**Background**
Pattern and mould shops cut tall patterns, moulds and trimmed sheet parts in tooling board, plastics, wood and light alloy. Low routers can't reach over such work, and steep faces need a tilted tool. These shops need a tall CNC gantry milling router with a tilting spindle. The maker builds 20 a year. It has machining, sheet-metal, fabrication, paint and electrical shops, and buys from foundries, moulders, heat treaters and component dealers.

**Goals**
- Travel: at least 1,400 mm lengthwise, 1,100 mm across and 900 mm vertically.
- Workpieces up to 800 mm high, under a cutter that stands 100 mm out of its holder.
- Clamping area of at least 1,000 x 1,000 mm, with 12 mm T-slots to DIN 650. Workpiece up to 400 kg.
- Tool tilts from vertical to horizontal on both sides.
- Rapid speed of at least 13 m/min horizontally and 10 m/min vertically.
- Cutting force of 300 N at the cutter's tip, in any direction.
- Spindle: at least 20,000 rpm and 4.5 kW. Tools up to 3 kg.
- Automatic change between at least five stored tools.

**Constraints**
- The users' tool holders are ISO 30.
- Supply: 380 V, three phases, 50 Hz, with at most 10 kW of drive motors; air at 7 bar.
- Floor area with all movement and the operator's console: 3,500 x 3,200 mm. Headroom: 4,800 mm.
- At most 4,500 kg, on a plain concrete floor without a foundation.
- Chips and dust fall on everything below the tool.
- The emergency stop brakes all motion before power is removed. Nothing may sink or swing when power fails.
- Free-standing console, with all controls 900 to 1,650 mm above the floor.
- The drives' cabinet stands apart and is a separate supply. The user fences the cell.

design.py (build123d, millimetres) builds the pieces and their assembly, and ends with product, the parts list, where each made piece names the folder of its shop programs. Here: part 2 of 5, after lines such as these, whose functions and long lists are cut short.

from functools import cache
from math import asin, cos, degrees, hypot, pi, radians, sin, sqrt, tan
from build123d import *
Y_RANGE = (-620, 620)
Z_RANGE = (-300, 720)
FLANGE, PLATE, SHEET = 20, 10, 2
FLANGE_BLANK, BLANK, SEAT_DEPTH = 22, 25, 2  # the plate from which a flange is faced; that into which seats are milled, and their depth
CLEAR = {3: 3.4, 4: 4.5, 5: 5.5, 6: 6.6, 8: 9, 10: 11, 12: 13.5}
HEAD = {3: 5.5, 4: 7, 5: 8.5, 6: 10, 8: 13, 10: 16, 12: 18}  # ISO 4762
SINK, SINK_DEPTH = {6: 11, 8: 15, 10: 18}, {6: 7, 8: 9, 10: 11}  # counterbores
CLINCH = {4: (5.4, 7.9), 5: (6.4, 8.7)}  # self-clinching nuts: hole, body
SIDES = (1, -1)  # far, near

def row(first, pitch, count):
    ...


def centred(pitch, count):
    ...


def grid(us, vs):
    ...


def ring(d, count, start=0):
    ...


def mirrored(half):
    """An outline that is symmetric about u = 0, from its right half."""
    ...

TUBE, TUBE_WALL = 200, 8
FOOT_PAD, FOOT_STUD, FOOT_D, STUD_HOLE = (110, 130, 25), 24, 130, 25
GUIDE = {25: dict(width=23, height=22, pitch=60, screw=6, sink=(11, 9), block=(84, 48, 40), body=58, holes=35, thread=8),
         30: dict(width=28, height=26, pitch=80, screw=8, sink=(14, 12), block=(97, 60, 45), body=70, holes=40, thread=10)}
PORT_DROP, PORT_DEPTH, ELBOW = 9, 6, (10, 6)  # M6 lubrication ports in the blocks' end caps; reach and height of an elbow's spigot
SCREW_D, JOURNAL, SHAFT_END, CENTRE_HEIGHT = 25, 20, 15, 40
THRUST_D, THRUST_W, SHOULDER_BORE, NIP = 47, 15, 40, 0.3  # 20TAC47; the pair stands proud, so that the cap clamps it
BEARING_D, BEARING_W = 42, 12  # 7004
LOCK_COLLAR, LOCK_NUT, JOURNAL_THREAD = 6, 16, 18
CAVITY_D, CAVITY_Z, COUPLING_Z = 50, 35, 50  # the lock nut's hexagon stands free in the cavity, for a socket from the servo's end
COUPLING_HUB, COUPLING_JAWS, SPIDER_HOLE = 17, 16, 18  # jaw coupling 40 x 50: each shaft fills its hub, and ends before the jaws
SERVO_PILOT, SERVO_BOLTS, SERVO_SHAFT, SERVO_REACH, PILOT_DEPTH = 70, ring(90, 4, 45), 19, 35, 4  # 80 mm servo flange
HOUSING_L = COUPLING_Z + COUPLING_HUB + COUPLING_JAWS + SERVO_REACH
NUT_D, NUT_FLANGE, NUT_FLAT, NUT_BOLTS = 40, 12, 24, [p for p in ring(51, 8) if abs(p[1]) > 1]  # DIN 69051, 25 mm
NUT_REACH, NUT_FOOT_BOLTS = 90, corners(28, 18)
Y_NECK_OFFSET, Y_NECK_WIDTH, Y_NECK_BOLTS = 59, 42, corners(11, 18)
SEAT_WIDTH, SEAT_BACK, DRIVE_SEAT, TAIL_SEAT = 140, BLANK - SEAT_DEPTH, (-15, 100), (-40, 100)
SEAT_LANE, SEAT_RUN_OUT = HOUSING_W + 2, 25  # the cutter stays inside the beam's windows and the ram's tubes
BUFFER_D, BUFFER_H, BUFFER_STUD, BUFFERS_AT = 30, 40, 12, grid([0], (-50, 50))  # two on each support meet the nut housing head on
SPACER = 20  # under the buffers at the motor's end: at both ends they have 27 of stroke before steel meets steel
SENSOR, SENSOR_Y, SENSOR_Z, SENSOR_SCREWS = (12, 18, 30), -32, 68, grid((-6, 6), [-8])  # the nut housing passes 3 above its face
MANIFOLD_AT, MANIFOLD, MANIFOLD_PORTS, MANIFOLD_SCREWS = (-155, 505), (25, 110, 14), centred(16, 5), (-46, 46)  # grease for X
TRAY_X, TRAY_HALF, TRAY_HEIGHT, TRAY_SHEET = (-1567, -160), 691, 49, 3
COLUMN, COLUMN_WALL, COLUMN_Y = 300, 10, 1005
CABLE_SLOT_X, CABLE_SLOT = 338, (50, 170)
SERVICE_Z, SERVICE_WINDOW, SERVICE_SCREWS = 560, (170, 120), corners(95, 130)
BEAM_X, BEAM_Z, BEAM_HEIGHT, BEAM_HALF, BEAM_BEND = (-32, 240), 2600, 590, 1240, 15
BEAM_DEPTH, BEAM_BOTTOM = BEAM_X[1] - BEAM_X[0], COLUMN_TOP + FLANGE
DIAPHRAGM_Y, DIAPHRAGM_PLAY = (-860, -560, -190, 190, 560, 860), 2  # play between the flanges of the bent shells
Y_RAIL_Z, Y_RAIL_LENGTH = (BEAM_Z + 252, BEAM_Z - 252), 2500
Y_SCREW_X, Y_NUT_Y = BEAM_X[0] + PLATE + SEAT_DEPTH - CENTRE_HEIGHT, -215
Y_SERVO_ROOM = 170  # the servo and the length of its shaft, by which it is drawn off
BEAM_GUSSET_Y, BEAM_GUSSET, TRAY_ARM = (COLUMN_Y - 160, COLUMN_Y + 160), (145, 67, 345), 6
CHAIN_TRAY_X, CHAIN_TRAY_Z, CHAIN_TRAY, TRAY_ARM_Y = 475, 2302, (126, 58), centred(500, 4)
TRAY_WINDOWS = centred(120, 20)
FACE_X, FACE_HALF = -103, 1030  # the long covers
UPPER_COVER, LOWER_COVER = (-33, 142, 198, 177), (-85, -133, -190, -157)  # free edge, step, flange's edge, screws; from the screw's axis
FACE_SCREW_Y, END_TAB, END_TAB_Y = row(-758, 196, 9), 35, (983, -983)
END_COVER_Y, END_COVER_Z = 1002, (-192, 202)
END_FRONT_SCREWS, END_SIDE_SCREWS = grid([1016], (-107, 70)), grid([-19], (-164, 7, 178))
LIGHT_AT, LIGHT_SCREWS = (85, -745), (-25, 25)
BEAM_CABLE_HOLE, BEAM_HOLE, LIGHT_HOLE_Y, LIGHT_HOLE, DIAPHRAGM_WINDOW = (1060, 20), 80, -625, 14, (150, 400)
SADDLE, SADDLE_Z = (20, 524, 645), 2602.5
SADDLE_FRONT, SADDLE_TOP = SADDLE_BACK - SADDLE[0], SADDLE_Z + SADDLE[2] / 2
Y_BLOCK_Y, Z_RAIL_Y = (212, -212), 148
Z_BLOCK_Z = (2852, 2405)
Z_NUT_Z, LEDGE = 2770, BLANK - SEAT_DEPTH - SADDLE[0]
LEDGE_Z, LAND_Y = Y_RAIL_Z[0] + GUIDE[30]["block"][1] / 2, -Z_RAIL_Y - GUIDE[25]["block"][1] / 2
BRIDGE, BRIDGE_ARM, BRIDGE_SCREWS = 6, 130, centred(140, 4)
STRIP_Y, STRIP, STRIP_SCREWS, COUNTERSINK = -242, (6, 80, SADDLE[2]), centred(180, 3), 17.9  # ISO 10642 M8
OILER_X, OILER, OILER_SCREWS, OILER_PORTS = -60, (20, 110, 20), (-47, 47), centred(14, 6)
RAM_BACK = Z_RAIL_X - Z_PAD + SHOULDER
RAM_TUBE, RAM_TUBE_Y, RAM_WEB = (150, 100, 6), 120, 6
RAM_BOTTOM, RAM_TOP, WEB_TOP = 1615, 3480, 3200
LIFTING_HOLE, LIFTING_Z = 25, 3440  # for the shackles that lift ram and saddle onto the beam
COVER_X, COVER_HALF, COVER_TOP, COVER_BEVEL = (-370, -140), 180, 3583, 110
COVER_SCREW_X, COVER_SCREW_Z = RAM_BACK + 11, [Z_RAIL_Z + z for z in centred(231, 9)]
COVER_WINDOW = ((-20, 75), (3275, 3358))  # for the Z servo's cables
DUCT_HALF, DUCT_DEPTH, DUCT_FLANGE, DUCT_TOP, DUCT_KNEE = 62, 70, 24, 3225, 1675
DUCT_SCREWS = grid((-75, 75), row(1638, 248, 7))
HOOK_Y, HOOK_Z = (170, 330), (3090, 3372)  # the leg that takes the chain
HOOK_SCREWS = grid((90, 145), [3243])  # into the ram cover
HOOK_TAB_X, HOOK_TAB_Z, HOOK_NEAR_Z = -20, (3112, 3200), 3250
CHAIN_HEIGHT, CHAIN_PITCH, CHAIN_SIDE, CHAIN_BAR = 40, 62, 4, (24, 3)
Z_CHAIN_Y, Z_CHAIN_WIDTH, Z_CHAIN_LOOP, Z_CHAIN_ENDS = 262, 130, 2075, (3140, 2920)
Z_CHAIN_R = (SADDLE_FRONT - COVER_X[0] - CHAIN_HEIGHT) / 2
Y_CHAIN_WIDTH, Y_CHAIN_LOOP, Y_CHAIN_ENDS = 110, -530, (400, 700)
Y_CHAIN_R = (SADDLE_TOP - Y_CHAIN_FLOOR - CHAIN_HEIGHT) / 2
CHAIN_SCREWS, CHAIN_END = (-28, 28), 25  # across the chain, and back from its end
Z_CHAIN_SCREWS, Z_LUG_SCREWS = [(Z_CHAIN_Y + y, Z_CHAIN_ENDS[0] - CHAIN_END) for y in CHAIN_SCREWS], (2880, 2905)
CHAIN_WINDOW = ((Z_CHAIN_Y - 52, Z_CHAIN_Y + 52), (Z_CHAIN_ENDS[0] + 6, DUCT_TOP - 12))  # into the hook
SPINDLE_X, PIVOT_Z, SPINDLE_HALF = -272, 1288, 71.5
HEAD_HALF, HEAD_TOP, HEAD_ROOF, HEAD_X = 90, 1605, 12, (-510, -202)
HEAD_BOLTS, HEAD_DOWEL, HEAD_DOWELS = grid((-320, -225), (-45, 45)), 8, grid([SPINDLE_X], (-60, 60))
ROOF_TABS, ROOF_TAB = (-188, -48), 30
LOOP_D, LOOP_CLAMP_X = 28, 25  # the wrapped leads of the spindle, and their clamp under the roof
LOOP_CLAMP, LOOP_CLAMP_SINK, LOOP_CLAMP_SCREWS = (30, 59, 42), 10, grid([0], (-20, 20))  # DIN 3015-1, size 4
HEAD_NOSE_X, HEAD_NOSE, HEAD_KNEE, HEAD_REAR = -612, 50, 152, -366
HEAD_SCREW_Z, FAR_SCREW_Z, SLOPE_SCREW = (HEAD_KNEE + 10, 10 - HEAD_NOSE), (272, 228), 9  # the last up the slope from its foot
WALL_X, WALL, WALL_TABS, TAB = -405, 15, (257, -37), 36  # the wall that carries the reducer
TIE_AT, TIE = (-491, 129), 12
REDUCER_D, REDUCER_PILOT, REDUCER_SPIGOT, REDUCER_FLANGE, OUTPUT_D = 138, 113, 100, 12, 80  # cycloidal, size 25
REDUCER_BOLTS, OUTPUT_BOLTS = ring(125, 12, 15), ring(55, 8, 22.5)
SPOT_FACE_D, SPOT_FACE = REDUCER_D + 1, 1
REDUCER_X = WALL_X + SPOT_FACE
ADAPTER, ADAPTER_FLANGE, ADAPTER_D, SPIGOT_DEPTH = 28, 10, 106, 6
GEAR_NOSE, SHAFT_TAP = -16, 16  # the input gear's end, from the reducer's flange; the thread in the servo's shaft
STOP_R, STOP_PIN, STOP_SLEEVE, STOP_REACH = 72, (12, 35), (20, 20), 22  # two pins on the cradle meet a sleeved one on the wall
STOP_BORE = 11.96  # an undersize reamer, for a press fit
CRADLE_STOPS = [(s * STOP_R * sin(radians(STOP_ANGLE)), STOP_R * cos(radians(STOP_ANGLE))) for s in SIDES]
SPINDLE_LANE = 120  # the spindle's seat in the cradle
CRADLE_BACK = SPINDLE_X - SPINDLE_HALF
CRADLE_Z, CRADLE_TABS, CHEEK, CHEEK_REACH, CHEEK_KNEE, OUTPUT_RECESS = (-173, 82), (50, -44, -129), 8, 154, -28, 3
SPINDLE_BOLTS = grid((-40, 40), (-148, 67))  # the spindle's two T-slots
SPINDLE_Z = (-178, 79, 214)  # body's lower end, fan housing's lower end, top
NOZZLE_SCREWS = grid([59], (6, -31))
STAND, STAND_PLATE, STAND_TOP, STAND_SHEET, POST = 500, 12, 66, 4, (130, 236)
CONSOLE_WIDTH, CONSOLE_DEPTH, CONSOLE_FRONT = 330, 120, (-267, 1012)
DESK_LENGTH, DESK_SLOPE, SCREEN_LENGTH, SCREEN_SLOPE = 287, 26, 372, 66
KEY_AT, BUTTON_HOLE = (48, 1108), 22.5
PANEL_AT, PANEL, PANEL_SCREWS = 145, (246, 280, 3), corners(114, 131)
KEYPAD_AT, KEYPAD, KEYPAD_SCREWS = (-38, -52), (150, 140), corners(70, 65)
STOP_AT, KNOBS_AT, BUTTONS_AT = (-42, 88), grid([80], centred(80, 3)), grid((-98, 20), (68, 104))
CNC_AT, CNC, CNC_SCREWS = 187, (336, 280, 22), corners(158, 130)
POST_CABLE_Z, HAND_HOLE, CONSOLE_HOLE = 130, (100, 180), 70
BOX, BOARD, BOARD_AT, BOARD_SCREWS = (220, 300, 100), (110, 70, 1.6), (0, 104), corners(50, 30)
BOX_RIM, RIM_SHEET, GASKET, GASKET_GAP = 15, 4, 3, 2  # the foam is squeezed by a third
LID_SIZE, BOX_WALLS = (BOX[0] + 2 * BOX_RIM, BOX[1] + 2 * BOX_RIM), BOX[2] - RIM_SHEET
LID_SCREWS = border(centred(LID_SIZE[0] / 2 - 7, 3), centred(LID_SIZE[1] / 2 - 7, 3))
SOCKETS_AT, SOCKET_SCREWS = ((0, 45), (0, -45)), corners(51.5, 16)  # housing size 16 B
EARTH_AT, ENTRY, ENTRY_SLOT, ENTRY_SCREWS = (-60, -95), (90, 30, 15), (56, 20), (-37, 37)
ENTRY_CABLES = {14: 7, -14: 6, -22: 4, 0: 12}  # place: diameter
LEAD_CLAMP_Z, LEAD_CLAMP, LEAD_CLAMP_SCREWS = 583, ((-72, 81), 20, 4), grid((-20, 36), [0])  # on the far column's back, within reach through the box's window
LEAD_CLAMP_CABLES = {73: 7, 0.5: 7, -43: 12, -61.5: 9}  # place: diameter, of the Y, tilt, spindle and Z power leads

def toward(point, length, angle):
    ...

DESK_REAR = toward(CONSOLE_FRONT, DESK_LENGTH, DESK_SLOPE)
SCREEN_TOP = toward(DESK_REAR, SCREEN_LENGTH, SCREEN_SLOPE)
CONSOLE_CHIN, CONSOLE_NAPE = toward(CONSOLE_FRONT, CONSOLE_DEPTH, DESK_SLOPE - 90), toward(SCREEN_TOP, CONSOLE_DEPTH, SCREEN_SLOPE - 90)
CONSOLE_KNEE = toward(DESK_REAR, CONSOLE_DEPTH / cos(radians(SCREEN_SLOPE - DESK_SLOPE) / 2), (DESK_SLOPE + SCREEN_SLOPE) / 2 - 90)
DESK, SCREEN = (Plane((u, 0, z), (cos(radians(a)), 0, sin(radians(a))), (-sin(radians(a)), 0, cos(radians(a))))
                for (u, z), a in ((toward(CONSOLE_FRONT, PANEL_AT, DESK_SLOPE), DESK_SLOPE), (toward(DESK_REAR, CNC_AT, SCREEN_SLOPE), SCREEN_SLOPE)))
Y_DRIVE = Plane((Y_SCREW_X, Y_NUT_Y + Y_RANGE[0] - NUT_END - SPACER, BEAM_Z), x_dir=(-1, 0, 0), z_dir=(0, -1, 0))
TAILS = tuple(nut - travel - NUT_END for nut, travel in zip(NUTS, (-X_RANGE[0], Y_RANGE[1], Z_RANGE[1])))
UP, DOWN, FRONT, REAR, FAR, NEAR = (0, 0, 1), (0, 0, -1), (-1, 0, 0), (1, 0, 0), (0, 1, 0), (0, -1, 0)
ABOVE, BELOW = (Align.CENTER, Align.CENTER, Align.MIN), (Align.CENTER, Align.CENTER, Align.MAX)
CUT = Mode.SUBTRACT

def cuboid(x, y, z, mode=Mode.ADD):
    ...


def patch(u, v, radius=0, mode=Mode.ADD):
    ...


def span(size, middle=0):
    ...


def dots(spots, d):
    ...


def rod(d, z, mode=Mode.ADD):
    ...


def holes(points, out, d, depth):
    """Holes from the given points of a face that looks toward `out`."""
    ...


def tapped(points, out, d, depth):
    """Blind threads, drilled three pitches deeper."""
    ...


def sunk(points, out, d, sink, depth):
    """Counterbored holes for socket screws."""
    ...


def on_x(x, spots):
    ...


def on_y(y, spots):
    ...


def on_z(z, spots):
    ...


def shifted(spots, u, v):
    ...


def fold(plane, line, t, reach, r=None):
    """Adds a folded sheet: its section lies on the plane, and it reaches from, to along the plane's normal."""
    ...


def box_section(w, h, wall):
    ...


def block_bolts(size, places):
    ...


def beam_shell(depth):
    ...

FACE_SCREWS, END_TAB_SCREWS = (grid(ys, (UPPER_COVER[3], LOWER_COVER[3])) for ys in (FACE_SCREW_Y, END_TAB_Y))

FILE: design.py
def make_beam_front():
    drive, tail = Y_DRIVE.origin.Y, Y_DRIVE.origin.Y - TAILS[1]
    with BuildPart() as p:
        beam_shell(BEAM_DEPTH / 2)
        with BuildSketch(Plane.YZ):  # windows for the screw's supports and the servo
            patch((drive - HOUSING_L - Y_SERVO_ROOM, drive - DRIVE_SEAT[0] + SEAT_RUN_OUT), span(SEAT_WIDTH - 4), 8)
            patch((tail - TAIL_SEAT[1] - SEAT_RUN_OUT, tail - TAIL_SEAT[0] + SEAT_RUN_OUT), span(SEAT_WIDTH - 4), 8)
        extrude(amount=PLATE, mode=CUT)
        holes(on_x(0, FACE_SCREWS + END_TAB_SCREWS), FRONT, 5, PLATE)
        holes([(LIGHT_AT[0] - BEAM_X[0], LIGHT_AT[1] + y, -BEAM_HEIGHT / 2) for y in LIGHT_SCREWS], DOWN, 6, PLATE)
        holes([(LIGHT_AT[0] - BEAM_X[0], LIGHT_HOLE_Y, -BEAM_HEIGHT / 2)], DOWN, LIGHT_HOLE, PLATE)  # the lamp's lead
    return p.part


def make_beam_rear():
    with BuildPart() as p:
        beam_shell(-BEAM_DEPTH / 2)
        holes(on_x(0, [BEAM_CABLE_HOLE]), REAR, BEAM_HOLE, PLATE)
    return p.part


def make_diaphragm():
    with BuildPart() as p:
        with BuildSketch(Plane.XZ) as s:
            Rectangle(BEAM_DEPTH - 2 * PLATE, BEAM_HEIGHT - 2 * PLATE - DIAPHRAGM_PLAY)
            chamfer(s.vertices(), 25)
            RectangleRounded(*DIAPHRAGM_WINDOW, 50, mode=CUT)
        extrude(amount=TUBE_WALL / 2, both=True)
    return p.part


def make_beam_end():
    with BuildPart() as p:
        with BuildSketch(Plane.XZ):
            RectangleRounded(BEAM_DEPTH, BEAM_HEIGHT, BEAM_BEND + PLATE)
            dots(shifted(END_SIDE_SCREWS, -sum(BEAM_X) / 2, 0), 5)
        extrude(amount=PLATE / 2, both=True)
    return p.part


def make_beam_gusset():
    reach, low, high = BEAM_GUSSET
    with BuildPart() as p:
        with BuildSketch(Plane.XZ):
            Polygon((0, 0), (reach, 0), (reach, low), (0, high), align=None)
        extrude(amount=PLATE / 2, both=True)
    return p.part


def make_tray_arm():
    reach = CHAIN_TRAY_X - CHAIN_TRAY[0] / 2 - BEAM_X[1]
    with BuildPart() as p:
        with BuildSketch(Plane.XZ):
            Polygon((0, 30), (reach, 8), (reach, CHAIN_TRAY[1]), (0, 150), align=None)
        extrude(amount=TRAY_ARM / 2, both=True)
    return p.part


def make_chain_tray():
    half, height = CHAIN_TRAY[0] / 2, CHAIN_TRAY[1]
    with BuildPart() as p:
        fold(Plane.XZ, [(-half, height), (-half, 0), (half, 0), (half, height)], TRAY_SHEET, span(Y_RAIL_LENGTH))
        with BuildSketch():
            with Locations(*[(0, y) for y in TRAY_WINDOWS if abs(y - Y_CHAIN_ENDS[1]) > 70]):
                RectangleRounded(86, 100, 6)
            with Locations(*[(x, Y_CHAIN_ENDS[1] - CHAIN_END) for x in CHAIN_SCREWS]):
                Circle(CLEAR[6] / 2)
        extrude(amount=TRAY_SHEET, mode=CUT)
    return p.part


def face_cover(edge, step, flange, screws):
    line = [(FACE_X - BEAM_X[0], edge), (FACE_X - BEAM_X[0], step), (-SHEET, step), (-SHEET, flange)]
    with BuildPart() as p:
        fold(Plane.XZ, line[::-1] if step > 0 else line, SHEET, span(2 * FACE_HALF))
        holes([(0, y, screws) for y in (*FACE_SCREW_Y, *END_TAB_Y)], REAR, CLEAR[5], SHEET)
        holes([(line[0][0], s * y, z) for s in SIDES for y, z in END_FRONT_SCREWS if z * step > 0], FRONT, CLINCH[5][0], SHEET)
    return p.part


def make_upper_face_cover():
    return face_cover(*UPPER_COVER)


def make_lower_face_cover():
    return face_cover(*LOWER_COVER)


def end_cover(side):
    t, depth, (low, high) = SHEET, BEAM_X[0] - FACE_X - 1, END_COVER_Z
    length, front = BEAM_HALF + PLATE + t - END_COVER_Y, FACE_X - t
    with BuildPart() as p:
        fold(Plane.XZ, [(depth, high), (0, high), (0, low), (depth, low)], t, (2 * t - length, -2 * t))
        fold(Plane.XY, [(depth + 28, length), (0, length), (0, 2 * t)], t, (low + 2 * t, high - 2 * t))
        for reach in ((low + 2 * t, LOWER_COVER[1] - 3 * t), (UPPER_COVER[1] + 3 * t, high - 2 * t)):
            fold(Plane.XY, [(0, 20), (0, 0), (depth - 1, 0), (depth - 1, -END_TAB)], t, reach)  # its foot lies on the long cover's flange
        holes(on_x(depth - 1, shifted(END_TAB_SCREWS[:2], -END_COVER_Y, 0)), FRONT, CLEAR[5], t)
        holes(on_x(0, shifted(END_FRONT_SCREWS, -END_COVER_Y, 0)), FRONT, CLEAR[5], t)
        holes(on_y(length, shifted(END_SIDE_SCREWS, -front, 0)), FAR, CLEAR[5], t)
        if side > 0:
            cuboid((0, t), (0, 130), (LOWER_COVER[0], UPPER_COVER[0]), CUT)
        else:
            mirror(about=Plane.XZ, mode=Mode.REPLACE)
    return p.part


def make_far_end_cover():
    return end_cover(1)


def make_near_end_cover():
    return end_cover(-1)


# ================================================================ saddle
Y_BLOCKS, Z_BLOCKS = grid(Y_BLOCK_Y, Y_RAIL_Z), grid((Z_RAIL_Y, -Z_RAIL_Y), Z_BLOCK_Z)
Y_NUT_SCREWS = [(Y_NUT_Y + z, BEAM_Z - Y_NECK_OFFSET + y) for y, z in Y_NECK_BOLTS]
Z_NUT_SCREWS = shifted(NUT_FOOT_BOLTS, 0, Z_NUT_Z)
SADDLE_WINDOW = (180, 300, -70)  # width, height, middle
SADDLE_CLAMPS = grid(centred(140, 3), [SADDLE_TOP - 18])  # hold it down for milling


def saddle_blank():
    with BuildPart() as p:
        with BuildSketch(Plane.YZ.offset(LEDGE)):
            Rectangle(*SADDLE[1:])
            patch(span(SADDLE_WINDOW[0]), span(*SADDLE_WINDOW[1:]), 30, CUT)
        extrude(amount=-BLANK)
    return p.part


def make_saddle():
    """Faced on both sides. The ledge on its back hangs it on the upper Y blocks, and the near Z blocks are pushed against the land on its front: these two set Z square to Y."""
    t, width, height = SADDLE
    with BuildPart() as p:
        add(saddle_blank())
        cuboid((0, LEDGE), span(width), (-height / 2, LEDGE_Z - SADDLE_Z), CUT)
        cuboid((-t - SEAT_DEPTH, -t), (LAND_Y, width / 2), span(height), CUT)
        for y, z in shifted(block_bolts(30, Y_BLOCKS) + Y_NUT_SCREWS, 0, -SADDLE_Z):
            land = SEAT_DEPTH * (y < LAND_Y)
            sunk([(-t - land, y, z)], FRONT, 8, SINK_DEPTH[8] + land, t + land)
        sunk(on_x(0, shifted(block_bolts(25, Z_BLOCKS), 0, -SADDLE_Z)), REAR, 6, SINK_DEPTH[6], t)
        sunk(on_x(0, shifted(Z_NUT_SCREWS, 0, -SADDLE_Z)), REAR, 8, SINK_DEPTH[8], t)
        holes(on_x(LEDGE, shifted(SADDLE_CLAMPS, 0, -SADDLE_Z)), REAR, CLEAR[8], t + LEDGE)
        tapped([(-t / 2, y, height / 2) for y in BRIDGE_SCREWS], UP, 8, 17)
        tapped([(-t / 2, width / 2, z - SADDLE_Z) for z in Z_LUG_SCREWS], FAR, 6, 16)
        holes([(0, STRIP_Y, z) for z in STRIP_SCREWS], REAR, 8, t + SEAT_DEPTH)
    return p.part


def make_saddle_strip():
    """Closes the counterbores of the saddle's near side."""
    t, width, height = STRIP
    with BuildPart() as p:
        cuboid((-t, 0), (-SADDLE[1] / 2, width - SADDLE[1] / 2), span(height))
        with Locations(*[Plane((-t, STRIP_Y, z), z_dir=FRONT) for z in STRIP_SCREWS]):
            CounterSinkHole(CLEAR[8] / 2, COUNTERSINK / 2, t, 90)
    return p.part


def make_chain_bridge():
    """Reaches over the beam to the moving end of the Y chain."""
    chain, half, end = CHAIN_TRAY_X - SADDLE_FRONT, SADDLE[1] / 2, Y_CHAIN_ENDS[0]
    rear = chain + CHAIN_TRAY[0] / 2
    with BuildPart() as p:
        with BuildSketch():
            Polygon((0, -half), (100, -half), (100, -BRIDGE_ARM), (300, -BRIDGE_ARM), (rear, end - 210), (rear, end), (300, end), (100, half), (0, half), align=None)
            dots([(OILER_X - SADDLE_FRONT, y) for y in OILER_SCREWS], 5)
            dots([(SADDLE[0] / 2, y) for y in BRIDGE_SCREWS], CLEAR[8])
            dots([(chain + x, Y_CHAIN_ENDS[0] - CHAIN_END) for x in CHAIN_SCREWS], CLEAR[6])
        extrude(amount=BRIDGE)
    return p.part


# ================================================================ ram
def make_ram_tube():
    with BuildPart() as p:
        extrude(box_section(*RAM_TUBE), amount=RAM_TOP - RAM_BOTTOM - FLANGE)
        holes([(0, RAM_TUBE[1] / 2, LIFTING_Z - RAM_BOTTOM - FLANGE)], FAR, LIFTING_HOLE, RAM_TUBE[2])
    return p.part


def make_ram_web():
    height = WEB_TOP - RAM_BOTTOM - FLANGE
    with BuildPart() as p:
        with BuildSketch(Plane.YZ):
            patch(span(2 * RAM_TUBE_Y), (0, height))
            dots([(0, height / 2 + z) for z in centred(300, 5)], 100)
        extrude(amount=-RAM_WEB)
    return p.part


def make_ram_foot():
    with BuildPart() as p:
        with BuildSketch():
            patch((-RAM_TUBE[0] - 14, 0), span(2 * RAM_TUBE_Y + RAM_TUBE[1] + 10), 6)
            dots(shifted(HEAD_BOLTS, -RAM_BACK, 0), 10)
            dots(shifted(HEAD_DOWELS, -RAM_BACK, 0), HEAD_DOWEL)
        extrude(amount=FLANGE)
    return p.part


def make_head_shim():
    """Is scraped at assembly to tram the spindle."""
    with BuildPart() as p:
        with BuildSketch():
            patch((HEAD_BOLTS[0][0] - 35 - SPINDLE_X, HEAD_BOLTS[-1][0] + 18 - SPINDLE_X), span(2 * HEAD_HALF - 10), 4)
            dots(shifted(HEAD_BOLTS + HEAD_DOWELS, -SPINDLE_X, 0), CLEAR[10])
        extrude(amount=RAM_BOTTOM - HEAD_TOP)
    return p.part


COVER_DEPTH, COVER_HEIGHT = COVER_X[1] - COVER_X[0], COVER_TOP - RAM_BOTTOM

def make_ram_cover():
    t, knee = SHEET, COVER_HEIGHT - COVER_BEVEL
    with BuildPart() as p:
        fold(Plane.XY, [(COVER_DEPTH, COVER_HALF), (0, COVER_HALF), (0, -COVER_HALF), (COVER_DEPTH, -COVER_HALF)], t, (0, COVER_HEIGHT))
        with BuildSketch(Plane.XZ):
            Polygon((0, knee), (2 * t, knee), (2 * t + COVER_BEVEL, COVER_HEIGHT), (0, COVER_HEIGHT), align=None)
        extrude(amount=COVER_HALF, both=True, mode=CUT)
        with BuildSketch(Plane.YZ):
            patch(COVER_WINDOW[0], [z - RAM_BOTTOM for z in COVER_WINDOW[1]], 8)
        extrude(amount=t, mode=CUT)
        holes([(COVER_SCREW_X - COVER_X[0], COVER_HALF, z - RAM_BOTTOM) for z in COVER_SCREW_Z], FAR, CLEAR[5], 2 * COVER_HALF)
        holes(on_x(0, shifted(DUCT_SCREWS + HOOK_SCREWS, 0, -RAM_BOTTOM)), FRONT, CLINCH[5][0], t)
    return p.part


def make_ram_cap():
    with BuildPart() as p:
        fold(Plane.XZ, [(COVER_DEPTH, 0), (COVER_BEVEL + 2 * SHEET, 0), (2 * SHEET - 0.5, -COVER_BEVEL - 0.5)], SHEET, span(2 * (COVER_HALF - SHEET)))
    return p.part


def make_duct():
    t, height, knee = SHEET, DUCT_TOP - RAM_BOTTOM, DUCT_KNEE - RAM_BOTTOM
    line = [(-t, DUCT_HALF + DUCT_FLANGE), (-t, DUCT_HALF), (-DUCT_DEPTH, DUCT_HALF), (-DUCT_DEPTH, -DUCT_HALF), (-t, -DUCT_HALF), (-t, -DUCT_HALF - DUCT_FLANGE)]
    with BuildPart() as p:
        fold(Plane.XY, line, t, (0, height))
        with BuildSketch(Plane.XZ):
            Polygon((-DUCT_DEPTH, knee + 2), (2 * t - DUCT_DEPTH, knee + 2), (22 - DUCT_DEPTH, 0), (-DUCT_DEPTH, 0), align=None)
        extrude(amount=DUCT_HALF, both=True, mode=CUT)
        fold(Plane.XZ, [(-DUCT_DEPTH, knee + 20), (-DUCT_DEPTH, knee), (18 - DUCT_DEPTH, 0)], t, span(2 * (DUCT_HALF - 2 * t)))
        holes(on_x(0, shifted(DUCT_SCREWS, 0, -RAM_BOTTOM)), REAR, CLEAR[5], t)
    return p.part


HOOK_LOW, HOOK_HIGH, HOOK_BEND = HOOK_Z[0] - DUCT_TOP, HOOK_Z[1] - DUCT_TOP, 10


def make_hook_face():
    with BuildPart() as p:
        with BuildSketch(Plane.YZ) as s:
            patch((-DUCT_HALF, HOOK_Y[1]), (0, HOOK_HIGH))
            patch(HOOK_Y, (HOOK_LOW, 0))
            fillet(s.vertices().group_by(Axis.Y)[-1], HOOK_BEND + SHEET)
        extrude(amount=SHEET)
    return p.part


def make_hook_rim():
    with BuildPart() as p:
        fold(Plane.YZ, [(HOOK_Y[1], HOOK_LOW), (HOOK_Y[1], HOOK_HIGH), (-DUCT_HALF, HOOK_HIGH), (-DUCT_HALF, 0)], SHEET, (SHEET - DUCT_DEPTH, 0), HOOK_BEND)
        holes([(HOOK_TAB_X, HOOK_Y[1], z - DUCT_TOP) for z in HOOK_TAB_Z], FAR, CLEAR[5], SHEET)
        holes([(HOOK_TAB_X, -DUCT_HALF, HOOK_NEAR_Z - DUCT_TOP)], NEAR, CLEAR[5], SHEET)
    return p.part


def make_hook_throat():
    with BuildPart() as p:
        fold(Plane.YZ, [(DUCT_HALF, 0), (HOOK_Y[0], 0), (HOOK_Y[0], HOOK_LOW), (HOOK_Y[1] - SHEET, HOOK_LOW)], SHEET, (SHEET - DUCT_DEPTH, 0))
        holes([(HOOK_TAB_X, HOOK_Y[0], z - DUCT_TOP) for z in HOOK_TAB_Z], NEAR, CLEAR[5], SHEET)
    return p.part


def make_hook_back():
    t, tab = SHEET, 2 * HOOK_TAB_X + 5
    near, inner, far = -DUCT_HALF + t, HOOK_Y[0] + t, HOOK_Y[1] - t
    with BuildPart() as p:
        with BuildSketch(Plane.YZ):
            patch((near + 2 * t, far - 2 * t), (3, HOOK_HIGH - 8))
            patch((inner + 2 * t, far - 2 * t), (HOOK_LOW + 3, 3))
        extrude(amount=-t)
        fold(Plane.XY, [(tab, inner), (0, inner), (0, far), (tab, far)], t, (HOOK_LOW + 6, -8))
        fold(Plane.XY, [(tab, near), (0, near), (0, near + 20)], t, (6, 44))
        with BuildSketch(Plane.YZ):
            patch(COVER_WINDOW[0], [z - DUCT_TOP for z in COVER_WINDOW[1]], 8)  # to the Z servo
            patch(CHAIN_WINDOW[0], [z - DUCT_TOP for z in CHAIN_WINDOW[1]], 8)
        extrude(amount=-t, mode=CUT)
        holes(on_x(0, shifted(HOOK_SCREWS, 0, -DUCT_TOP)), REAR, CLEAR[5], t)
        holes(on_x(0, shifted(Z_CHAIN_SCREWS, 0, -DUCT_TOP)), REAR, CLEAR[6], t)
        holes([(HOOK_TAB_X, far, z - DUCT_TOP) for z in HOOK_TAB_Z], FAR, CLINCH[5][0], far - inner)
        holes([(HOOK_TAB_X, near, HOOK_NEAR_Z - DUCT_TOP)], NEAR, CLINCH[5][0], t)
    return p.part


# ================================================================ head: x from the spindle's axis, z from the tilt axis
ROOF_Z = HEAD_TOP - HEAD_ROOF - PIVOT_Z
HEAD_FACE, NOSE_FACE = HEAD_X[0] - SPINDLE_X, HEAD_NOSE_X - SPINDLE_X
HEAD_FRONT = [(HEAD_FACE, ROOF_Z), (HEAD_FACE, HEAD_KNEE), (NOSE_FACE, HEAD_NOSE), (NOSE_FACE, -HEAD_NOSE)]
HEAD_SCREWS, FAR_SCREWS, ROOF_SCREW_Y = list(zip((HEAD_FACE, NOSE_FACE), HEAD_SCREW_Z)), grid([HEAD_FACE], FAR_SCREW_Z), centred(2 * HEAD_HALF - PLATE, 2)
SLOPE_AT, OFF_SLOPE = toward(HEAD_FRONT[2], SLOPE_SCREW, 45), Vector(-1, 0, 1).normalized()
WALL_FACE, WALL_BOTTOM = WALL_X - SPINDLE_X, -105


def make_head_roof():
    with BuildPart() as p:
        with BuildSketch():
            patch([x - SPINDLE_X for x in HEAD_X], span(2 * HEAD_HALF))
            patch((WALL_FACE - 18, WALL_FACE + 32), span(100), 12, CUT)  # cables from the duct
            dots(shifted(HEAD_BOLTS, -SPINDLE_X, 0), CLEAR[10])
            dots(shifted(HEAD_DOWELS, -SPINDLE_X, 0), HEAD_DOWEL)
            dots(shifted(LOOP_CLAMP_SCREWS, LOOP_CLAMP_X, 0), 6)
            with Locations(*grid(ROOF_TABS, (-HEAD_HALF, HEAD_HALF))):
                Rectangle(ROOF_TAB + 0.4, 2 * PLATE, mode=CUT)
        extrude(amount=HEAD_ROOF)
        tapped([(HEAD_FACE, y, HEAD_ROOF / 2) for y in ROOF_SCREW_Y], FRONT, 4, 8)
    return p.part


def make_head_side():
    rear = HEAD_REAR - SPINDLE_X
    with BuildPart() as p:
        with BuildSketch(Plane.XZ):
            Polygon(*HEAD_FRONT, (-194, -HEAD_NOSE), (-141, WALL_BOTTOM), (rear, WALL_BOTTOM), (rear, 214), (-50, 256), (43, 262), (43, ROOF_Z), align=None)
            for x in ROOF_TABS:
                patch(span(ROOF_TAB, x), (ROOF_Z, ROOF_Z + HEAD_ROOF - 0.5))
            for z in WALL_TABS:
                patch(span(WALL + 0.4, WALL_FACE + WALL / 2), span(TAB + 0.4, z), mode=CUT)
            patch(span(TIE + 0.4, TIE_AT[0] - SPINDLE_X), span(TIE + 0.4, TIE_AT[1]), mode=CUT)
        extrude(amount=PLATE / 2, both=True)
        tapped(on_y(0, HEAD_SCREWS + FAR_SCREWS), FRONT, 4, 8)
        tapped(on_y(0, [SLOPE_AT]), OFF_SLOPE, 4, 8)
    return p.part


def make_head_wall():
    with BuildPart() as p:
        with BuildSketch(Plane.YZ):
            patch(span(2 * (HEAD_HALF - PLATE)), (WALL_BOTTOM, ROOF_Z))
            for z in WALL_TABS:
                patch(span(2 * HEAD_HALF), span(TAB, z))
            patch(span(110), (ROOF_Z - 75, ROOF_Z + 20), 12, CUT)  # cables to the spindle
            dots([(0, 0)], REDUCER_PILOT)
            dots(REDUCER_BOLTS, 6)
            dots([b for b in SPINDLE_BOLTS if b[1] > 0], 15)  # for the key on the spindle's upper screws
            dots([(0, STOP_R)], STOP_BORE)
        extrude(amount=WALL)
        holes([(0, 0, 0)], FRONT, SPOT_FACE_D, SPOT_FACE)
    return p.part


def make_head_tie():
    with BuildPart() as p:
        Box(TIE, 2 * HEAD_HALF, TIE)
    return p.part


COVER_HOLES = [*[p for y in ROOF_SCREW_Y for p in on_y(y, [(HEAD_FACE, ROOF_Z + HEAD_ROOF / 2), *HEAD_SCREWS])], *on_y(ROOF_SCREW_Y[1], FAR_SCREWS)]
SLOPE_HOLES = [p for y in ROOF_SCREW_Y for p in on_y(y, [SLOPE_AT])]


def make_head_cover():
    with BuildPart() as p:
        fold(Plane.XZ, [*HEAD_FRONT[:0:-1], (HEAD_FACE, ROOF_Z + HEAD_ROOF)], SHEET, span(2 * HEAD_HALF), 1.6)
        holes(COVER_HOLES, REAR, CLEAR[4], SHEET)
        holes(SLOPE_HOLES, -OFF_SLOPE, CLEAR[4], SHEET)
    return p.part


def make_tilt_adapter():  # joins the servo to the reducer
    with BuildPart() as p:
        with BuildSketch(Plane.XZ):
            Polygon((REDUCER_SPIGOT / 2 + 0.5, 0), (REDUCER_D / 2, 0), (REDUCER_D / 2, ADAPTER_FLANGE), (ADAPTER_D / 2 + 2, ADAPTER_FLANGE), (ADAPTER_D / 2, ADAPTER_FLANGE + 2),
                    (ADAPTER_D / 2, ADAPTER), (SERVO_PILOT / 2 + 0.5, ADAPTER), (SERVO_PILOT / 2, ADAPTER - 0.5), (SERVO_PILOT / 2, SPIGOT_DEPTH), (REDUCER_SPIGOT / 2, SPIGOT_DEPTH),
                    (REDUCER_SPIGOT / 2, 0.5), align=None)
        revolve(axis=Axis.Z)
        holes(on_z(ADAPTER_FLANGE, REDUCER_BOLTS), UP, CLEAR[6], ADAPTER_FLANGE)
        tapped(on_z(ADAPTER, SERVO_BOLTS), UP, 6, 14)
    return p.part


def make_cradle_plate():
    with BuildPart() as p:
        with BuildSketch(Plane.YZ.offset(-FLANGE)):
            patch(span(2 * (HEAD_HALF - CHEEK)), CRADLE_Z)
            for z in CRADLE_TABS:
                patch(span(2 * HEAD_HALF), span(TAB - 6, z))
            dots(CRADLE_STOPS, STOP_BORE)
        extrude(amount=BLANK)
        cuboid((0, BLANK - FLANGE), span(SPINDLE_LANE), CRADLE_Z, CUT)
        holes([(-FLANGE, 0, 0)], FRONT, OUTPUT_D, OUTPUT_RECESS)
        sunk(on_x(0, OUTPUT_BOLTS), REAR, 10, SINK_DEPTH[10], FLANGE)
        sunk(on_x(-FLANGE, SPINDLE_BOLTS), FRONT, 8, SINK_DEPTH[8], FLANGE)
    return p.part


def make_cradle_cheek():
    with BuildPart() as p:
        with BuildSketch(Plane.XZ):
            Polygon((-FLANGE, CRADLE_Z[0]), (8, CRADLE_Z[0]), (CHEEK_REACH, CHEEK_KNEE), (CHEEK_REACH, CRADLE_Z[1]), (-FLANGE, CRADLE_Z[1]), align=None)
            for z in CRADLE_TABS:
                patch((-FLANGE, BLANK - FLANGE), span(TAB - 5.6, z), mode=CUT)
            dots([(x + SPINDLE_HALF, z) for x, z in NOZZLE_SCREWS], 5)
        extrude(amount=CHEEK / 2, both=True)
    return p.part


# ================================================================ pedestal
def under_console(u):
    return CONSOLE_CHIN[1] + (u - CONSOLE_CHIN[0]) * tan(radians(DESK_SLOPE))


def make_stand_plate():
    with BuildPart() as p:
        with BuildSketch():
            RectangleRounded(STAND, STAND, 3)
            RectangleRounded(*HAND_HOLE, 20, mode=CUT)  # for the gland's nut
        extrude(amount=STAND_PLATE)
    return p.part


STAND_HALF = STAND / 2 - 4


def stand_facet(post_depth, post_width):
    slant = hypot(STAND_HALF - post_depth / 2, STAND_TOP - STAND_PLATE)
    with BuildPart() as p:
        with BuildSketch():
            Polygon((0, -STAND_HALF), (slant, -post_width / 2), (slant, post_width / 2), (0, STAND_HALF), align=None)
        extrude(amount=STAND_SHEET)
    return p.part


def make_front_facet():
    return stand_facet(*POST)


def make_side_facet():
    return stand_facet(*POST[::-1])


def make_post():
    t, u, v = STAND_SHEET, POST[0] / 2, POST[1] / 2
    top = lambda at: under_console(at) - STAND_PLATE
    with BuildPart() as p:
        fold(Plane.XY, [(u, v), (-u, v), (-u, -v), (u, -v)], t, (0, top(u)))
        with BuildSketch(Plane.XZ):
            Polygon((-u, top(-u)), (2 * t - u, top(-u)), (2 * t - u, top(2 * t - u)), (u, top(u)), (-u, top(u)), align=None)
        extrude(amount=v, both=True, mode=CUT)
        holes([(0, v, POST_CABLE_Z - STAND_PLATE)], FAR, 20.5, t)
    return p.part


def make_post_back():
    with BuildPart() as p:
        Box(STAND_SHEET, POST[1] - 2 * STAND_SHEET, under_console(POST[0] / 2 - STAND_SHEET) - STAND_PLATE, align=ABOVE)
    return p.part


def from_chin(points):
    return shifted(points, 0, -CONSOLE_CHIN[1])


def console_side(key):
    with BuildPart() as p:
        with BuildSketch(Plane.XZ):
            Polygon(*from_chin([CONSOLE_CHIN, CONSOLE_KNEE, CONSOLE_NAPE, SCREEN_TOP, DESK_REAR, CONSOLE_FRONT]), align=None)
            if key:
                dots(from_chin([KEY_AT]), BUTTON_HOLE)
        extrude(amount=SHEET / 2, both=True)
    return p.part


def make_console_side():
    return console_side(key=False)


def make_console_key_side():
    return console_side(key=True)


def make_console_face():
    desk, screen = (Plane(face.origin - (0, 0, CONSOLE_CHIN[1]), face.x_dir, face.z_dir) for face in (DESK, SCREEN))
    with BuildPart() as p:
        fold(Plane.XZ, from_chin([CONSOLE_NAPE, SCREEN_TOP, DESK_REAR, CONSOLE_FRONT, CONSOLE_CHIN]), SHEET, span(CONSOLE_WIDTH - 2 * SHEET))
        for face, size, screws in ((desk, (PANEL[0] - 14, PANEL[1] - 34), PANEL_SCREWS), (screen, (CNC[0] - 36, CNC[1] - 36), CNC_SCREWS)):
            with BuildSketch(face):
                RectangleRounded(*size, 12)
                with Locations(*screws):
                    Circle(CLINCH[4][0] / 2)
            extrude(amount=-SHEET, mode=CUT)
    return p.part


def make_console_back():
    line = [toward(CONSOLE_CHIN, SHEET, DESK_SLOPE), CONSOLE_KNEE, toward(CONSOLE_NAPE, -SHEET, SCREEN_SLOPE)]
    with BuildPart() as p:
        fold(Plane.XZ, from_chin(line), SHEET, span(CONSOLE_WIDTH - 2 * SHEET))
        holes([(0, 0, under_console(0) - CONSOLE_CHIN[1])], -DESK.z_dir, CONSOLE_HOLE, SHEET)  # into the post
    return p.part


def make_machine_panel():
    with BuildPart() as p:
        with BuildSketch():
            RectangleRounded(*PANEL[:2], 4)
            dots(PANEL_SCREWS, CLEAR[4])
            dots([STOP_AT, *KNOBS_AT, *BUTTONS_AT], BUTTON_HOLE)
            dots(shifted(KEYPAD_SCREWS, *KEYPAD_AT), 3)
            dots([KEYPAD_AT], 30)  # the keypad's plug
        extrude(amount=PANEL[2])
    return p.part


# ================================================================ junction box
def make_junction_box():
    """Back and sides; roof, floor and rim are welded on all round."""
    t, (w, h, _) = SHEET, BOX
    with BuildPart() as p:
        fold(Plane.XZ, [(-w / 2, BOX_WALLS), (-w / 2, 0), (w / 2, 0), (w / 2, BOX_WALLS)], t, span(h - 2 * t))
        with BuildSketch():
            RectangleRounded(*SERVICE_WINDOW, 15)
        extrude(amount=t, mode=CUT)
        holes(on_z(t, [*SERVICE_SCREWS, EARTH_AT]), UP, CLEAR[6], t)
        holes(on_z(t, shifted(BOARD_SCREWS, *BOARD_AT)), UP, 4.2, t)
    return p.part


def box_end(entry):
    with BuildPart() as p:
        with BuildSketch(Plane.XZ) as s:
            patch(span(BOX[0]), (0, BOX_WALLS))
            fillet(s.vertices().group_by(Axis.Y)[0], 2 * SHEET)
            if entry:  # cables to the bed and the pedestal
                patch(span(ENTRY_SLOT[0]), span(ENTRY_SLOT[1], BOX[2] / 2), 4, CUT)
                dots(grid(ENTRY_SCREWS, [BOX[2] / 2]), CLINCH[5][0])
        extrude(amount=SHEET / 2, both=True)
    return p.part


def make_box_roof():
    return box_end(entry=False)


def make_box_floor():
    return box_end(entry=True)


def box_frame(t, screw_hole):
    with BuildPart() as p:
        with BuildSketch():
            RectangleRounded(*LID_SIZE, 7)
            RectangleRounded(BOX[0] - 2 * SHEET, BOX[1] - 2 * SHEET, 2, mode=CUT)
            dots(LID_SCREWS, screw_hole)
        extrude(amount=t)
    return p.part


def make_box_rim():
    return box_frame(RIM_SHEET, 5)


def make_box_gasket():
    return box_frame(GASKET, CLEAR[5])


def make_box_lid():
    with BuildPart() as p:
        with BuildSketch():
            RectangleRounded(*LID_SIZE, 7)
            dots(LID_SCREWS, CLEAR[5])
            with Locations(*SOCKETS_AT):
                RectangleRounded(86, 36, 3, mode=CUT)
                dots(SOCKET_SCREWS, CLINCH[4][0])
        extrude(amount=SHEET)
    return p.part


def make_interface_board():
    with BuildPart() as p:
        with BuildSketch():
            Rectangle(*BOARD[:2])
            dots(BOARD_SCREWS, 3.2)
        extrude(amount=BOARD[2])
    return p.part


# ================================================================ bought parts
def turned(profile):
    """Adds the solid that the profile (radius, z) sweeps about z."""
    revolve(Face(Wire.make_polygon([(r, 0, z) for r, z in profile])), axis=Axis.Z)


def hexagon(across_flats, z, mode=Mode.ADD):
    extrude(Face(Wire.make_polygon(on_z(z[0], ring(across_flats * 2 / sqrt(3), 6)))), amount=z[1] - z[0], dir=UP, mode=mode)


@cache
def make_socket_screw(d, length):  # ISO 4762
    r = HEAD[d] / 2
    with BuildPart() as p:
        turned([(0, -length), (d / 2, -length), (d / 2, 0), (r, 0), (r, 0.9 * d), (r - 0.1 * d, d), (0, d)])
        hexagon(0.8 * d, (0.45 * d, d), CUT)
    return p.part


@cache
def make_button_screw(d, length):  # ISO 7380
    with BuildPart() as p:
        turned([(0, -length), (d / 2, -length), (d / 2, 0), (0.95 * d, 0), (0.95 * d, 0.08 * d), (0.75 * d, 0.35 * d), (0.38 * d, 0.55 * d), (0, 0.55 * d)])
        hexagon(0.6 * d, (0.2 * d, d), CUT)
    return p.part


def make_sunk_screw(length):  # ISO 10642 M8
    with BuildPart() as p:
        turned([(0, -length), (4, -length), (4, 4 - COUNTERSINK / 2), (COUNTERSINK / 2, 0), (0, 0)])
        hexagon(5, (-3.5, 0), CUT)
    return p.part


def make_dowel(d, length=40):  # ISO 2338, ISO 8734
    with BuildPart() as p:
        rod(d, (0, length))
        chamfer(p.edges().filter_by(GeomType.CIRCLE), 0.8)
    return p.part


def make_clinch_nut(d):
    with BuildPart() as p:
        turned([(d / 2, -0.9), (CLINCH[d][0] / 2, -0.9), (CLINCH[d][0] / 2, 0), (CLINCH[d][1] / 2, 0), (CLINCH[d][1] / 2, 2), (d / 2, 2)])
    return p.part


def make_edge_guard(wall, width, height=None, radius=8):
    """Lines a window, or a round hole, in a wall that stands on z = 0."""
    with BuildPart() as p:
        for grow, (low, high), mode in ((0, (0, wall), Mode.ADD), (2, (-2, 0), Mode.ADD), (2, (wall, wall + 2), Mode.ADD), (-1.5, (-2, wall + 2), CUT)):
            with BuildSketch(Plane.XY.offset(low)):
                RectangleRounded(width + 2 * grow, height + 2 * grow, radius + grow) if height else Circle(width / 2 + grow)
            extrude(amount=high - low, mode=mode)
    return p.part


def make_cable_entry():
    with BuildPart() as p:
        with BuildSketch():
            RectangleRounded(*ENTRY[:2], 4)
            dots([(x, 0) for x in ENTRY_SCREWS], CLEAR[5])
            for x, d in ENTRY_CABLES.items():
                dots([(x, 0)], d)
        extrude(amount=ENTRY[2])
    return p.part


def make_lead_clamp():
    """A rail with a saddle for each power lead."""
    ends, width, t = LEAD_CLAMP
    axis = CABLE_SLOT_X - 12 - COLUMN
    with BuildPart() as p:
        cuboid(ends, span(width), (0, t))
        for y, d in LEAD_CLAMP_CABLES.items():
            cuboid(span(d + 6, y), span(width), (0, axis + d / 2 + 4))
            holes([(y, width / 2, axis)], FAR, d, width)
        holes(on_z(t, LEAD_CLAMP_SCREWS), UP, CLEAR[6], t)
    return p.part


def make_loop_clamp():
    length, _, height = LOOP_CLAMP
    with BuildPart() as p:
        Box(*LOOP_CLAMP, align=BELOW)
        holes([(length / 2, 0, -height / 2)], REAR, LOOP_D, length)
        sunk(on_z(-height, LOOP_CLAMP_SCREWS), DOWN, 6, LOOP_CLAMP_SINK, height)
    return p.part


def make_earth_lug():
    with BuildPart() as p:
        rod(12, (0, 1))
        cuboid(span(6), (0, 10), (0, 1))
        cuboid(span(6), (10, 20), (0, 6))
        rod(6.4, (0, 1), CUT)
    return p.part


def make_foot_sole():
    with BuildPart() as p:
        rod(FOOT_D - 12, (0, 10))
    return p.part


def make_foot_disc():
    with BuildPart() as p:
        rod(FOOT_D, (10, 36))
        fillet(p.edges().filter_by(GeomType.CIRCLE), 9)
    return p.part


def make_foot_stud():
    with BuildPart() as p:
        hexagon(36, (36, 48))
        rod(FOOT_STUD, (48, 125))
    return p.part


def make_foot_nut():  # ISO 4035 M24
    with BuildPart() as p:
        hexagon(36, (0, 12))
        rod(FOOT_STUD, (0, 12), CUT)
    return p.part


def rail_section(size, play=0.0):
    w, h = GUIDE[size]["width"] / 2 + play, GUIDE[size]["height"]
    return Face(Wire.make_polygon(on_x(0, mirrored([(w, 0), (w, 0.32 * h + play), (w - 3, 0.45 * h + play), (w - 3, 0.64 * h - play), (w, 0.77 * h - play), (w, h - 2 + play), (w - 2, h + play)]))))


def make_rail(size, length, screws):
    g = GUIDE[size]
    with BuildPart() as p:
        extrude(rail_section(size), amount=length / 2, both=True)
        holes([(x, 0, g["height"]) for x in screws], UP, g["sink"][0], g["sink"][1])
        holes([(x, 0, g["height"]) for x in screws], UP, g["screw"] + 1, g["height"])
    return p.part


def make_rail_cap(size, thickness):
    with BuildPart() as p:
        rod(GUIDE[size]["sink"][0], (-thickness, 0))
    return p.part


def make_block(size):
    g = GUIDE[size]
    with BuildPart() as p:
        cuboid(span(g["body"]), span(g["block"][1]), (6, g["block"][2]))
        extrude(rail_section(size, 0.04), amount=g["body"], both=True, mode=CUT)
        holes(on_z(g["block"][2], block_bolts(size, [(0, 0)])), UP, g["screw"], g["thread"])
    return p.part


def block_port(size):
    length, _, height = GUIDE[size]["block"]
    return length / 2, 0, height - PORT_DROP


def make_block_seals(size):
    """The end caps that turn the balls round and carry the wipers, and the bottom seals between them."""
    g = GUIDE[size]
    with BuildPart() as p:
        cuboid(span(g["block"][0]), span(g["block"][1] - 2), (4.5, g["block"][2] - 3))
        cuboid(span(g["body"]), span(g["block"][1]), (6, g["block"][2]), CUT)
        extrude(rail_section(size, 0.1), amount=g["block"][0], both=True, mode=CUT)
        holes([block_port(size)], REAR, 6, PORT_DEPTH)
    return p.part


def make_grease_nipple():  # DIN 71412 A
    with BuildPart() as p:
        rod(6, (1 - PORT_DEPTH, 0))
        hexagon(8, (0, 4))
        turned([(0, 4), (2.2, 4), (2.2, 6), (3.2, 7), (3.2, 9), (2, 10.5), (0, 10.5)])
    return p.part


def make_tube_elbow():
    with BuildPart() as p:
        rod(6, (1 - PORT_DEPTH, 0))
        rod(10, (0, ELBOW[1] + 5))
        with Locations(Plane((0, 0, ELBOW[1]), z_dir=REAR)):
            Cylinder(3.5, ELBOW[0], align=ABOVE)
    return p.part


def make_grease_manifold():
    """Its nipples point to the rear, and its tubes leave at the front."""
    with BuildPart() as p:
        Box(*MANIFOLD, align=BELOW)
        with Locations(*[Plane((MANIFOLD[0] / 2, y, -MANIFOLD[2] / 2), z_dir=REAR) for y in MANIFOLD_PORTS]):
            Cylinder(3.2, 10, align=ABOVE)
        holes([(0, y, 0) for y in MANIFOLD_SCREWS], UP, CLEAR[6], MANIFOLD[2])
    return p.part


def keyed(d, z, mode=Mode.ADD):
    """A shaft with its DIN 6885 key, or the bore for it."""
    width, proud = (6, 2.5) if d > 17 else (5, 2)
    rod(d, z, mode)
    cuboid((0, d / 2 + proud), span(width), z, mode)


def make_ball_screw(tail):
    with BuildPart() as p:
        rod(SCREW_D, (tail, -NIP))
        rod(JOURNAL, (tail - 2 * BEARING_W - JOURNAL_THREAD, 2 * THRUST_W + JOURNAL_THREAD))
        keyed(SHAFT_END, (2 * THRUST_W + JOURNAL_THREAD, COUPLING_Z + COUPLING_HUB))
    return p.part


NUT_PORT = (NUT_FLAT, 0, NUT_FLANGE / 2)


def make_ball_nut(length):
    with BuildPart() as p:
        rod(62, (0, NUT_FLANGE))
        cuboid(span(2 * NUT_FLAT), span(62), (0, NUT_FLANGE), Mode.INTERSECT)
        rod(NUT_D - 0.02, (NUT_FLANGE - length, 0))
        rod(SCREW_D + 0.1, (-length, length), CUT)
        holes(on_z(NUT_FLANGE, NUT_BOLTS), UP, CLEAR[6], NUT_FLANGE)
        holes([NUT_PORT], REAR, 6, PORT_DEPTH)
        holes([NUT_PORT], REAR, 3, NUT_FLAT)  # oil way to the balls
    return p.part


def make_ring(inside, outside, width):
    with BuildPart() as p:
        rod(outside, (0, width))
        rod(inside, (0, width), CUT)
    return p.part


def raceway(outside, width, play):
    land, ridge = JOURNAL / 2 + 3.7, outside / 2 - 3
    return [(r + play, z * width) for r, z in ((land, 0), (land, 0.25), (ridge, 0.4), (ridge, 0.6), (land, 0.75), (land, 1))]


def make_inner_ring(outside, width):
    with BuildPart() as p:
        turned([(JOURNAL / 2, 0), *raceway(outside, width, 0), (JOURNAL / 2, width)])
    return p.part


def make_outer_ring(outside, width):
    with BuildPart() as p:
        turned([(outside / 2, 0), *raceway(outside, width, 0.05), (outside / 2, width)])
    return p.part


def make_lock_nut():  # M20 x 1
    with BuildPart() as p:
        rod(26.5, (0, LOCK_COLLAR))
        hexagon(27, (LOCK_COLLAR, LOCK_NUT))
        rod(JOURNAL, (0, LOCK_NUT), CUT)
    return p.part


def make_coupling(shaft):
    jaws = (COUPLING_HUB, COUPLING_HUB + COUPLING_JAWS)
    screw_hub, servo_hub = (0, jaws[0]), (jaws[1], jaws[1] + COUPLING_HUB)
    with BuildPart() as p:
        rod(40, screw_hub)
        rod(37, jaws)
        rod(40, servo_hub)
        keyed(SHAFT_END, screw_hub, mode=CUT)
        rod(SPIDER_HOLE, jaws, CUT)
        keyed(shaft, servo_hub, mode=CUT)
    return p.part


PLUGS = (30, 60)  # power and encoder, behind the servo's flange


def make_servo(size, length, pilot, bolts, screw, shaft):
    """Its face lies on z = 0 and its shaft points down."""
    with BuildPart() as p:
        with BuildSketch() as s:
            Rectangle(size, size)
            chamfer(s.vertices(), 0.34 * size)
        extrude(amount=length - 22)
        with BuildSketch():
            RectangleRounded(size, size, 5)
            dots(bolts, CLEAR[screw])
        extrude(amount=8)
        rod(0.8 * size, (0, length))  # encoder
        rod(pilot - 0.02, (-3, 0))
        for z in PLUGS:
            cuboid(span(26), (-size / 2 - 18, 0), span(18, z))
        rod(shaft + 1.1, (-3, 12), CUT)
        rod(0.55 * size + 0.6, (12, length - 36), CUT)
        rod(shaft + 1.1, (length - 36, length - 24), CUT)
    return p.part


def make_servo_rotor(size, length, shaft, reach, end_thread=False):
    with BuildPart() as p:
        keyed(shaft, (-reach, -5))
        rod(shaft + 1, (-5, length - 24.1))
        rod(0.55 * size, (12.1, length - 36.1))
        if end_thread:
            holes([(0, 0, -reach)], DOWN, 6, SHAFT_TAP)
    return p.part


def make_buffer():
    with BuildPart() as p:
        rod(BUFFER_D, (0, BUFFER_H))
        rod(8, (-BUFFER_STUD, 0))
    return p.part


def make_buffer_spacer():
    with BuildPart() as p:
        hexagon(17, (0, SPACER))
        rod(8, (-BUFFER_STUD, 0))
        rod(8, (SPACER - BUFFER_STUD - 3, SPACER), CUT)
    return p.part


def make_home_sensor():
    """Senses through its flat top."""
    with BuildPart() as p:
        Box(*SENSOR, align=(Align.MIN, Align.CENTER, Align.CENTER))
        holes(on_x(SENSOR[0], SENSOR_SCREWS), REAR, CLEAR[3], SENSOR[0])
        holes(on_x(SENSOR[0], SENSOR_SCREWS), REAR, 5.7, 3)
    return p.part

# An energy chain lies about the middle of its bend, with its runs at y = +radius (moving) and -radius (fixed), reaching along x. Its links are drawn as
# two straight runs and the bend, which travels at half speed and whose ends pass into the runs
Y_CHAIN = dict(width=Y_CHAIN_WIDTH, radius=Y_CHAIN_R, legs=[y - Y_CHAIN_LOOP for y in Y_CHAIN_ENDS], travel=Y_RANGE)
Z_CHAIN = dict(width=Z_CHAIN_WIDTH, radius=Z_CHAIN_R, legs=[z - Z_CHAIN_LOOP for z in Z_CHAIN_ENDS], travel=Z_RANGE)
BRACKET = 8


def cross_bars(links, height, width):
    with Locations(*[link * Pos(0, s * (height - CHAIN_BAR[1]) / 2) for link in links for s in SIDES]):
        Box(*CHAIN_BAR, width)


def make_chain_bend(width, radius, legs, travel):
    height, inner, leg = CHAIN_HEIGHT - 2 * CHAIN_BAR[1] - 0.2, width - 2 * CHAIN_SIDE - 0.2, (travel[1] - travel[0]) / 2 + 5
    count = round(pi * radius / CHAIN_PITCH)
    with BuildPart() as p:
        with BuildSketch(*[Plane.XY.offset(s * (inner - CHAIN_SIDE) / 2) for s in SIDES]):
            Circle(radius + height / 2)
            Circle(radius - height / 2, mode=CUT)
            patch((0, 2 * radius), span(4 * radius), mode=CUT)
            for s in SIDES:
                patch((0, leg), span(height, s * radius))
        extrude(amount=CHAIN_SIDE / 2, both=True)
        cross_bars([Rot(0, 0, a) * Pos(0, radius) for a in row(0, 180 / count, count + 1)], height - 2, inner - CHAIN_SIDE)
        cross_bars([Pos(x, s * radius) for s in SIDES for x in row(CHAIN_PITCH, CHAIN_PITCH, int((leg - 90) / CHAIN_PITCH))], height, inner)
    return p.part


def chain_taps(side, width, radius, legs, travel):
    return [(legs[side < 0] - CHAIN_END, side * (radius + CHAIN_HEIGHT / 2), z) for z in CHAIN_SCREWS]


def chain_run(side, width, radius, legs, travel):
    start, end, back = abs(travel[side < 0]) / 2, legs[side < 0], side * (radius + CHAIN_HEIGHT / 2)
    for s in SIDES:
        cuboid((start, end), span(CHAIN_HEIGHT, side * radius), (s * width / 2, s * (width / 2 - CHAIN_SIDE)))
    cross_bars([Pos(x, side * radius) for x in row(0, CHAIN_PITCH, int((end - 65) / CHAIN_PITCH) + 1) if x > start + 12], CHAIN_HEIGHT, width)
    cuboid((end - 2 * CHAIN_END, end), (back, back - side * CHAIN_BAR[1]), span(width))  # end bracket
    cuboid((end - 2 * CHAIN_END, end), (back, back - side * BRACKET), span(width - 5 * CHAIN_SIDE))


def make_chain_run(side, **chain):
    with BuildPart() as p:
        chain_run(side, **chain)
        holes(chain_taps(side, **chain), (0, side, 0), 6, BRACKET)
    return p.part


def make_z_fixed_run():
    end, back = Z_CHAIN["legs"][1], -Z_CHAIN_R - CHAIN_HEIGHT / 2
    with BuildPart() as p:
        chain_run(-1, **Z_CHAIN)
        cuboid((end - 2 * CHAIN_END, end), (back - SADDLE[0], back), (-BRACKET, 0))  # lug on the saddle's edge
        holes([(z - Z_CHAIN_LOOP, back - SADDLE[0] / 2, 0) for z in Z_LUG_SCREWS], UP, CLEAR[6], BRACKET)
    return p.part


OUTPUT_FACE = REDUCER_X - (CRADLE_BACK - FLANGE + OUTPUT_RECESS)  # from the reducer's flange, toward the servo


def make_reducer_case():
    """Pin ring, and the outer races of the two main bearings with their seal."""
    r = OUTPUT_D / 2 + 0.04
    with BuildPart() as p:
        turned([(r, -37), (REDUCER_PILOT / 2 - 0.01, -37), (REDUCER_PILOT / 2 - 0.01, 0), (REDUCER_D / 2, 0), (REDUCER_D / 2, REDUCER_FLANGE), (REDUCER_SPIGOT / 2 - 0.01, REDUCER_FLANGE),
                (REDUCER_SPIGOT / 2 - 0.01, REDUCER_FLANGE + SPIGOT_DEPTH - 0.5), (r, REDUCER_FLANGE + SPIGOT_DEPTH - 0.5), (r, -17), (r + 7, -24), (r, -31)])
        holes(on_z(REDUCER_FLANGE, REDUCER_BOLTS), UP, CLEAR[6], REDUCER_FLANGE)
    return p.part


def make_reducer_output():
    """The carrier with its cranks and cycloid discs."""
    r = OUTPUT_D / 2 - 0.01
    with BuildPart() as p:
        turned([(0, OUTPUT_FACE), (r, OUTPUT_FACE), (r, -31), (r + 7, -24), (r, -17), (r, 15), (16, 15), (16, -3), (11.1, -3), (11.1, GEAR_NOSE - 8), (0, GEAR_NOSE - 8)])
        holes(on_z(OUTPUT_FACE, OUTPUT_BOLTS), DOWN, 10, 15)
    return p.part


SHAFT_TIP = REDUCER_FLANGE + ADAPTER - SERVO_REACH


def make_input_gear():
    """Is keyed on the servo's shaft and drawn against its end by one screw; it then passes through the adapter's bore."""
    with BuildPart() as p:
        rod(22, (GEAR_NOSE, 0))
        rod(30, (0, SHAFT_TIP + 28))
        keyed(SERVO_SHAFT, (SHAFT_TIP, SHAFT_TIP + 28), mode=CUT)
        rod(CLEAR[6], (GEAR_NOSE, SHAFT_TIP), CUT)
    return p.part


def spindle_section():
    with BuildSketch() as section:
        Rectangle(2 * SPINDLE_HALF, 2 * SPINDLE_HALF)
        chamfer(section.vertices(), 18)
    return section.sketch


def spindle_slots():
    for y in {y for y, _ in SPINDLE_BOLTS}:
        cuboid((-SPINDLE_HALF, 9 - SPINDLE_HALF), span(10.2, y), SPINDLE_Z[::2], CUT)
        cuboid((9 - SPINDLE_HALF, 17 - SPINDLE_HALF), span(17, y), SPINDLE_Z[::2], CUT)


def make_spindle_body():
    with BuildPart() as p:
        extrude(Pos(0, 0, SPINDLE_Z[0]) * spindle_section(), amount=SPINDLE_Z[1] - SPINDLE_Z[0])
        cuboid((0, SPINDLE_HALF + 10), span(70), (-30, SPINDLE_Z[1]))  # terminal box
        spindle_slots()
        rod(60.6, (SPINDLE_Z[0], 20), CUT)
        rod(40.1, (20, 50), CUT)
    return p.part


def make_spindle_fan():
    with BuildPart() as p:
        extrude(Pos(0, 0, SPINDLE_Z[1]) * spindle_section(), amount=SPINDLE_Z[2] - SPINDLE_Z[1])
        with Locations(*[(x, s * SPINDLE_HALF, SPINDLE_Z[1]) for x in centred(11, 9) for s in SIDES]):
            Box(5, 6, SPINDLE_Z[2] - SPINDLE_Z[1] - 10, align=ABOVE, mode=CUT)  # ribs
        spindle_slots()
        rod(100, (SPINDLE_Z[2] - 8, SPINDLE_Z[2]), CUT)  # the fan's inlet
        with Locations(Plane((SPINDLE_HALF, 0, 125), z_dir=REAR)):
            Box(50, 64, 14, align=ABOVE)  # plug for power, signals and air
    return p.part
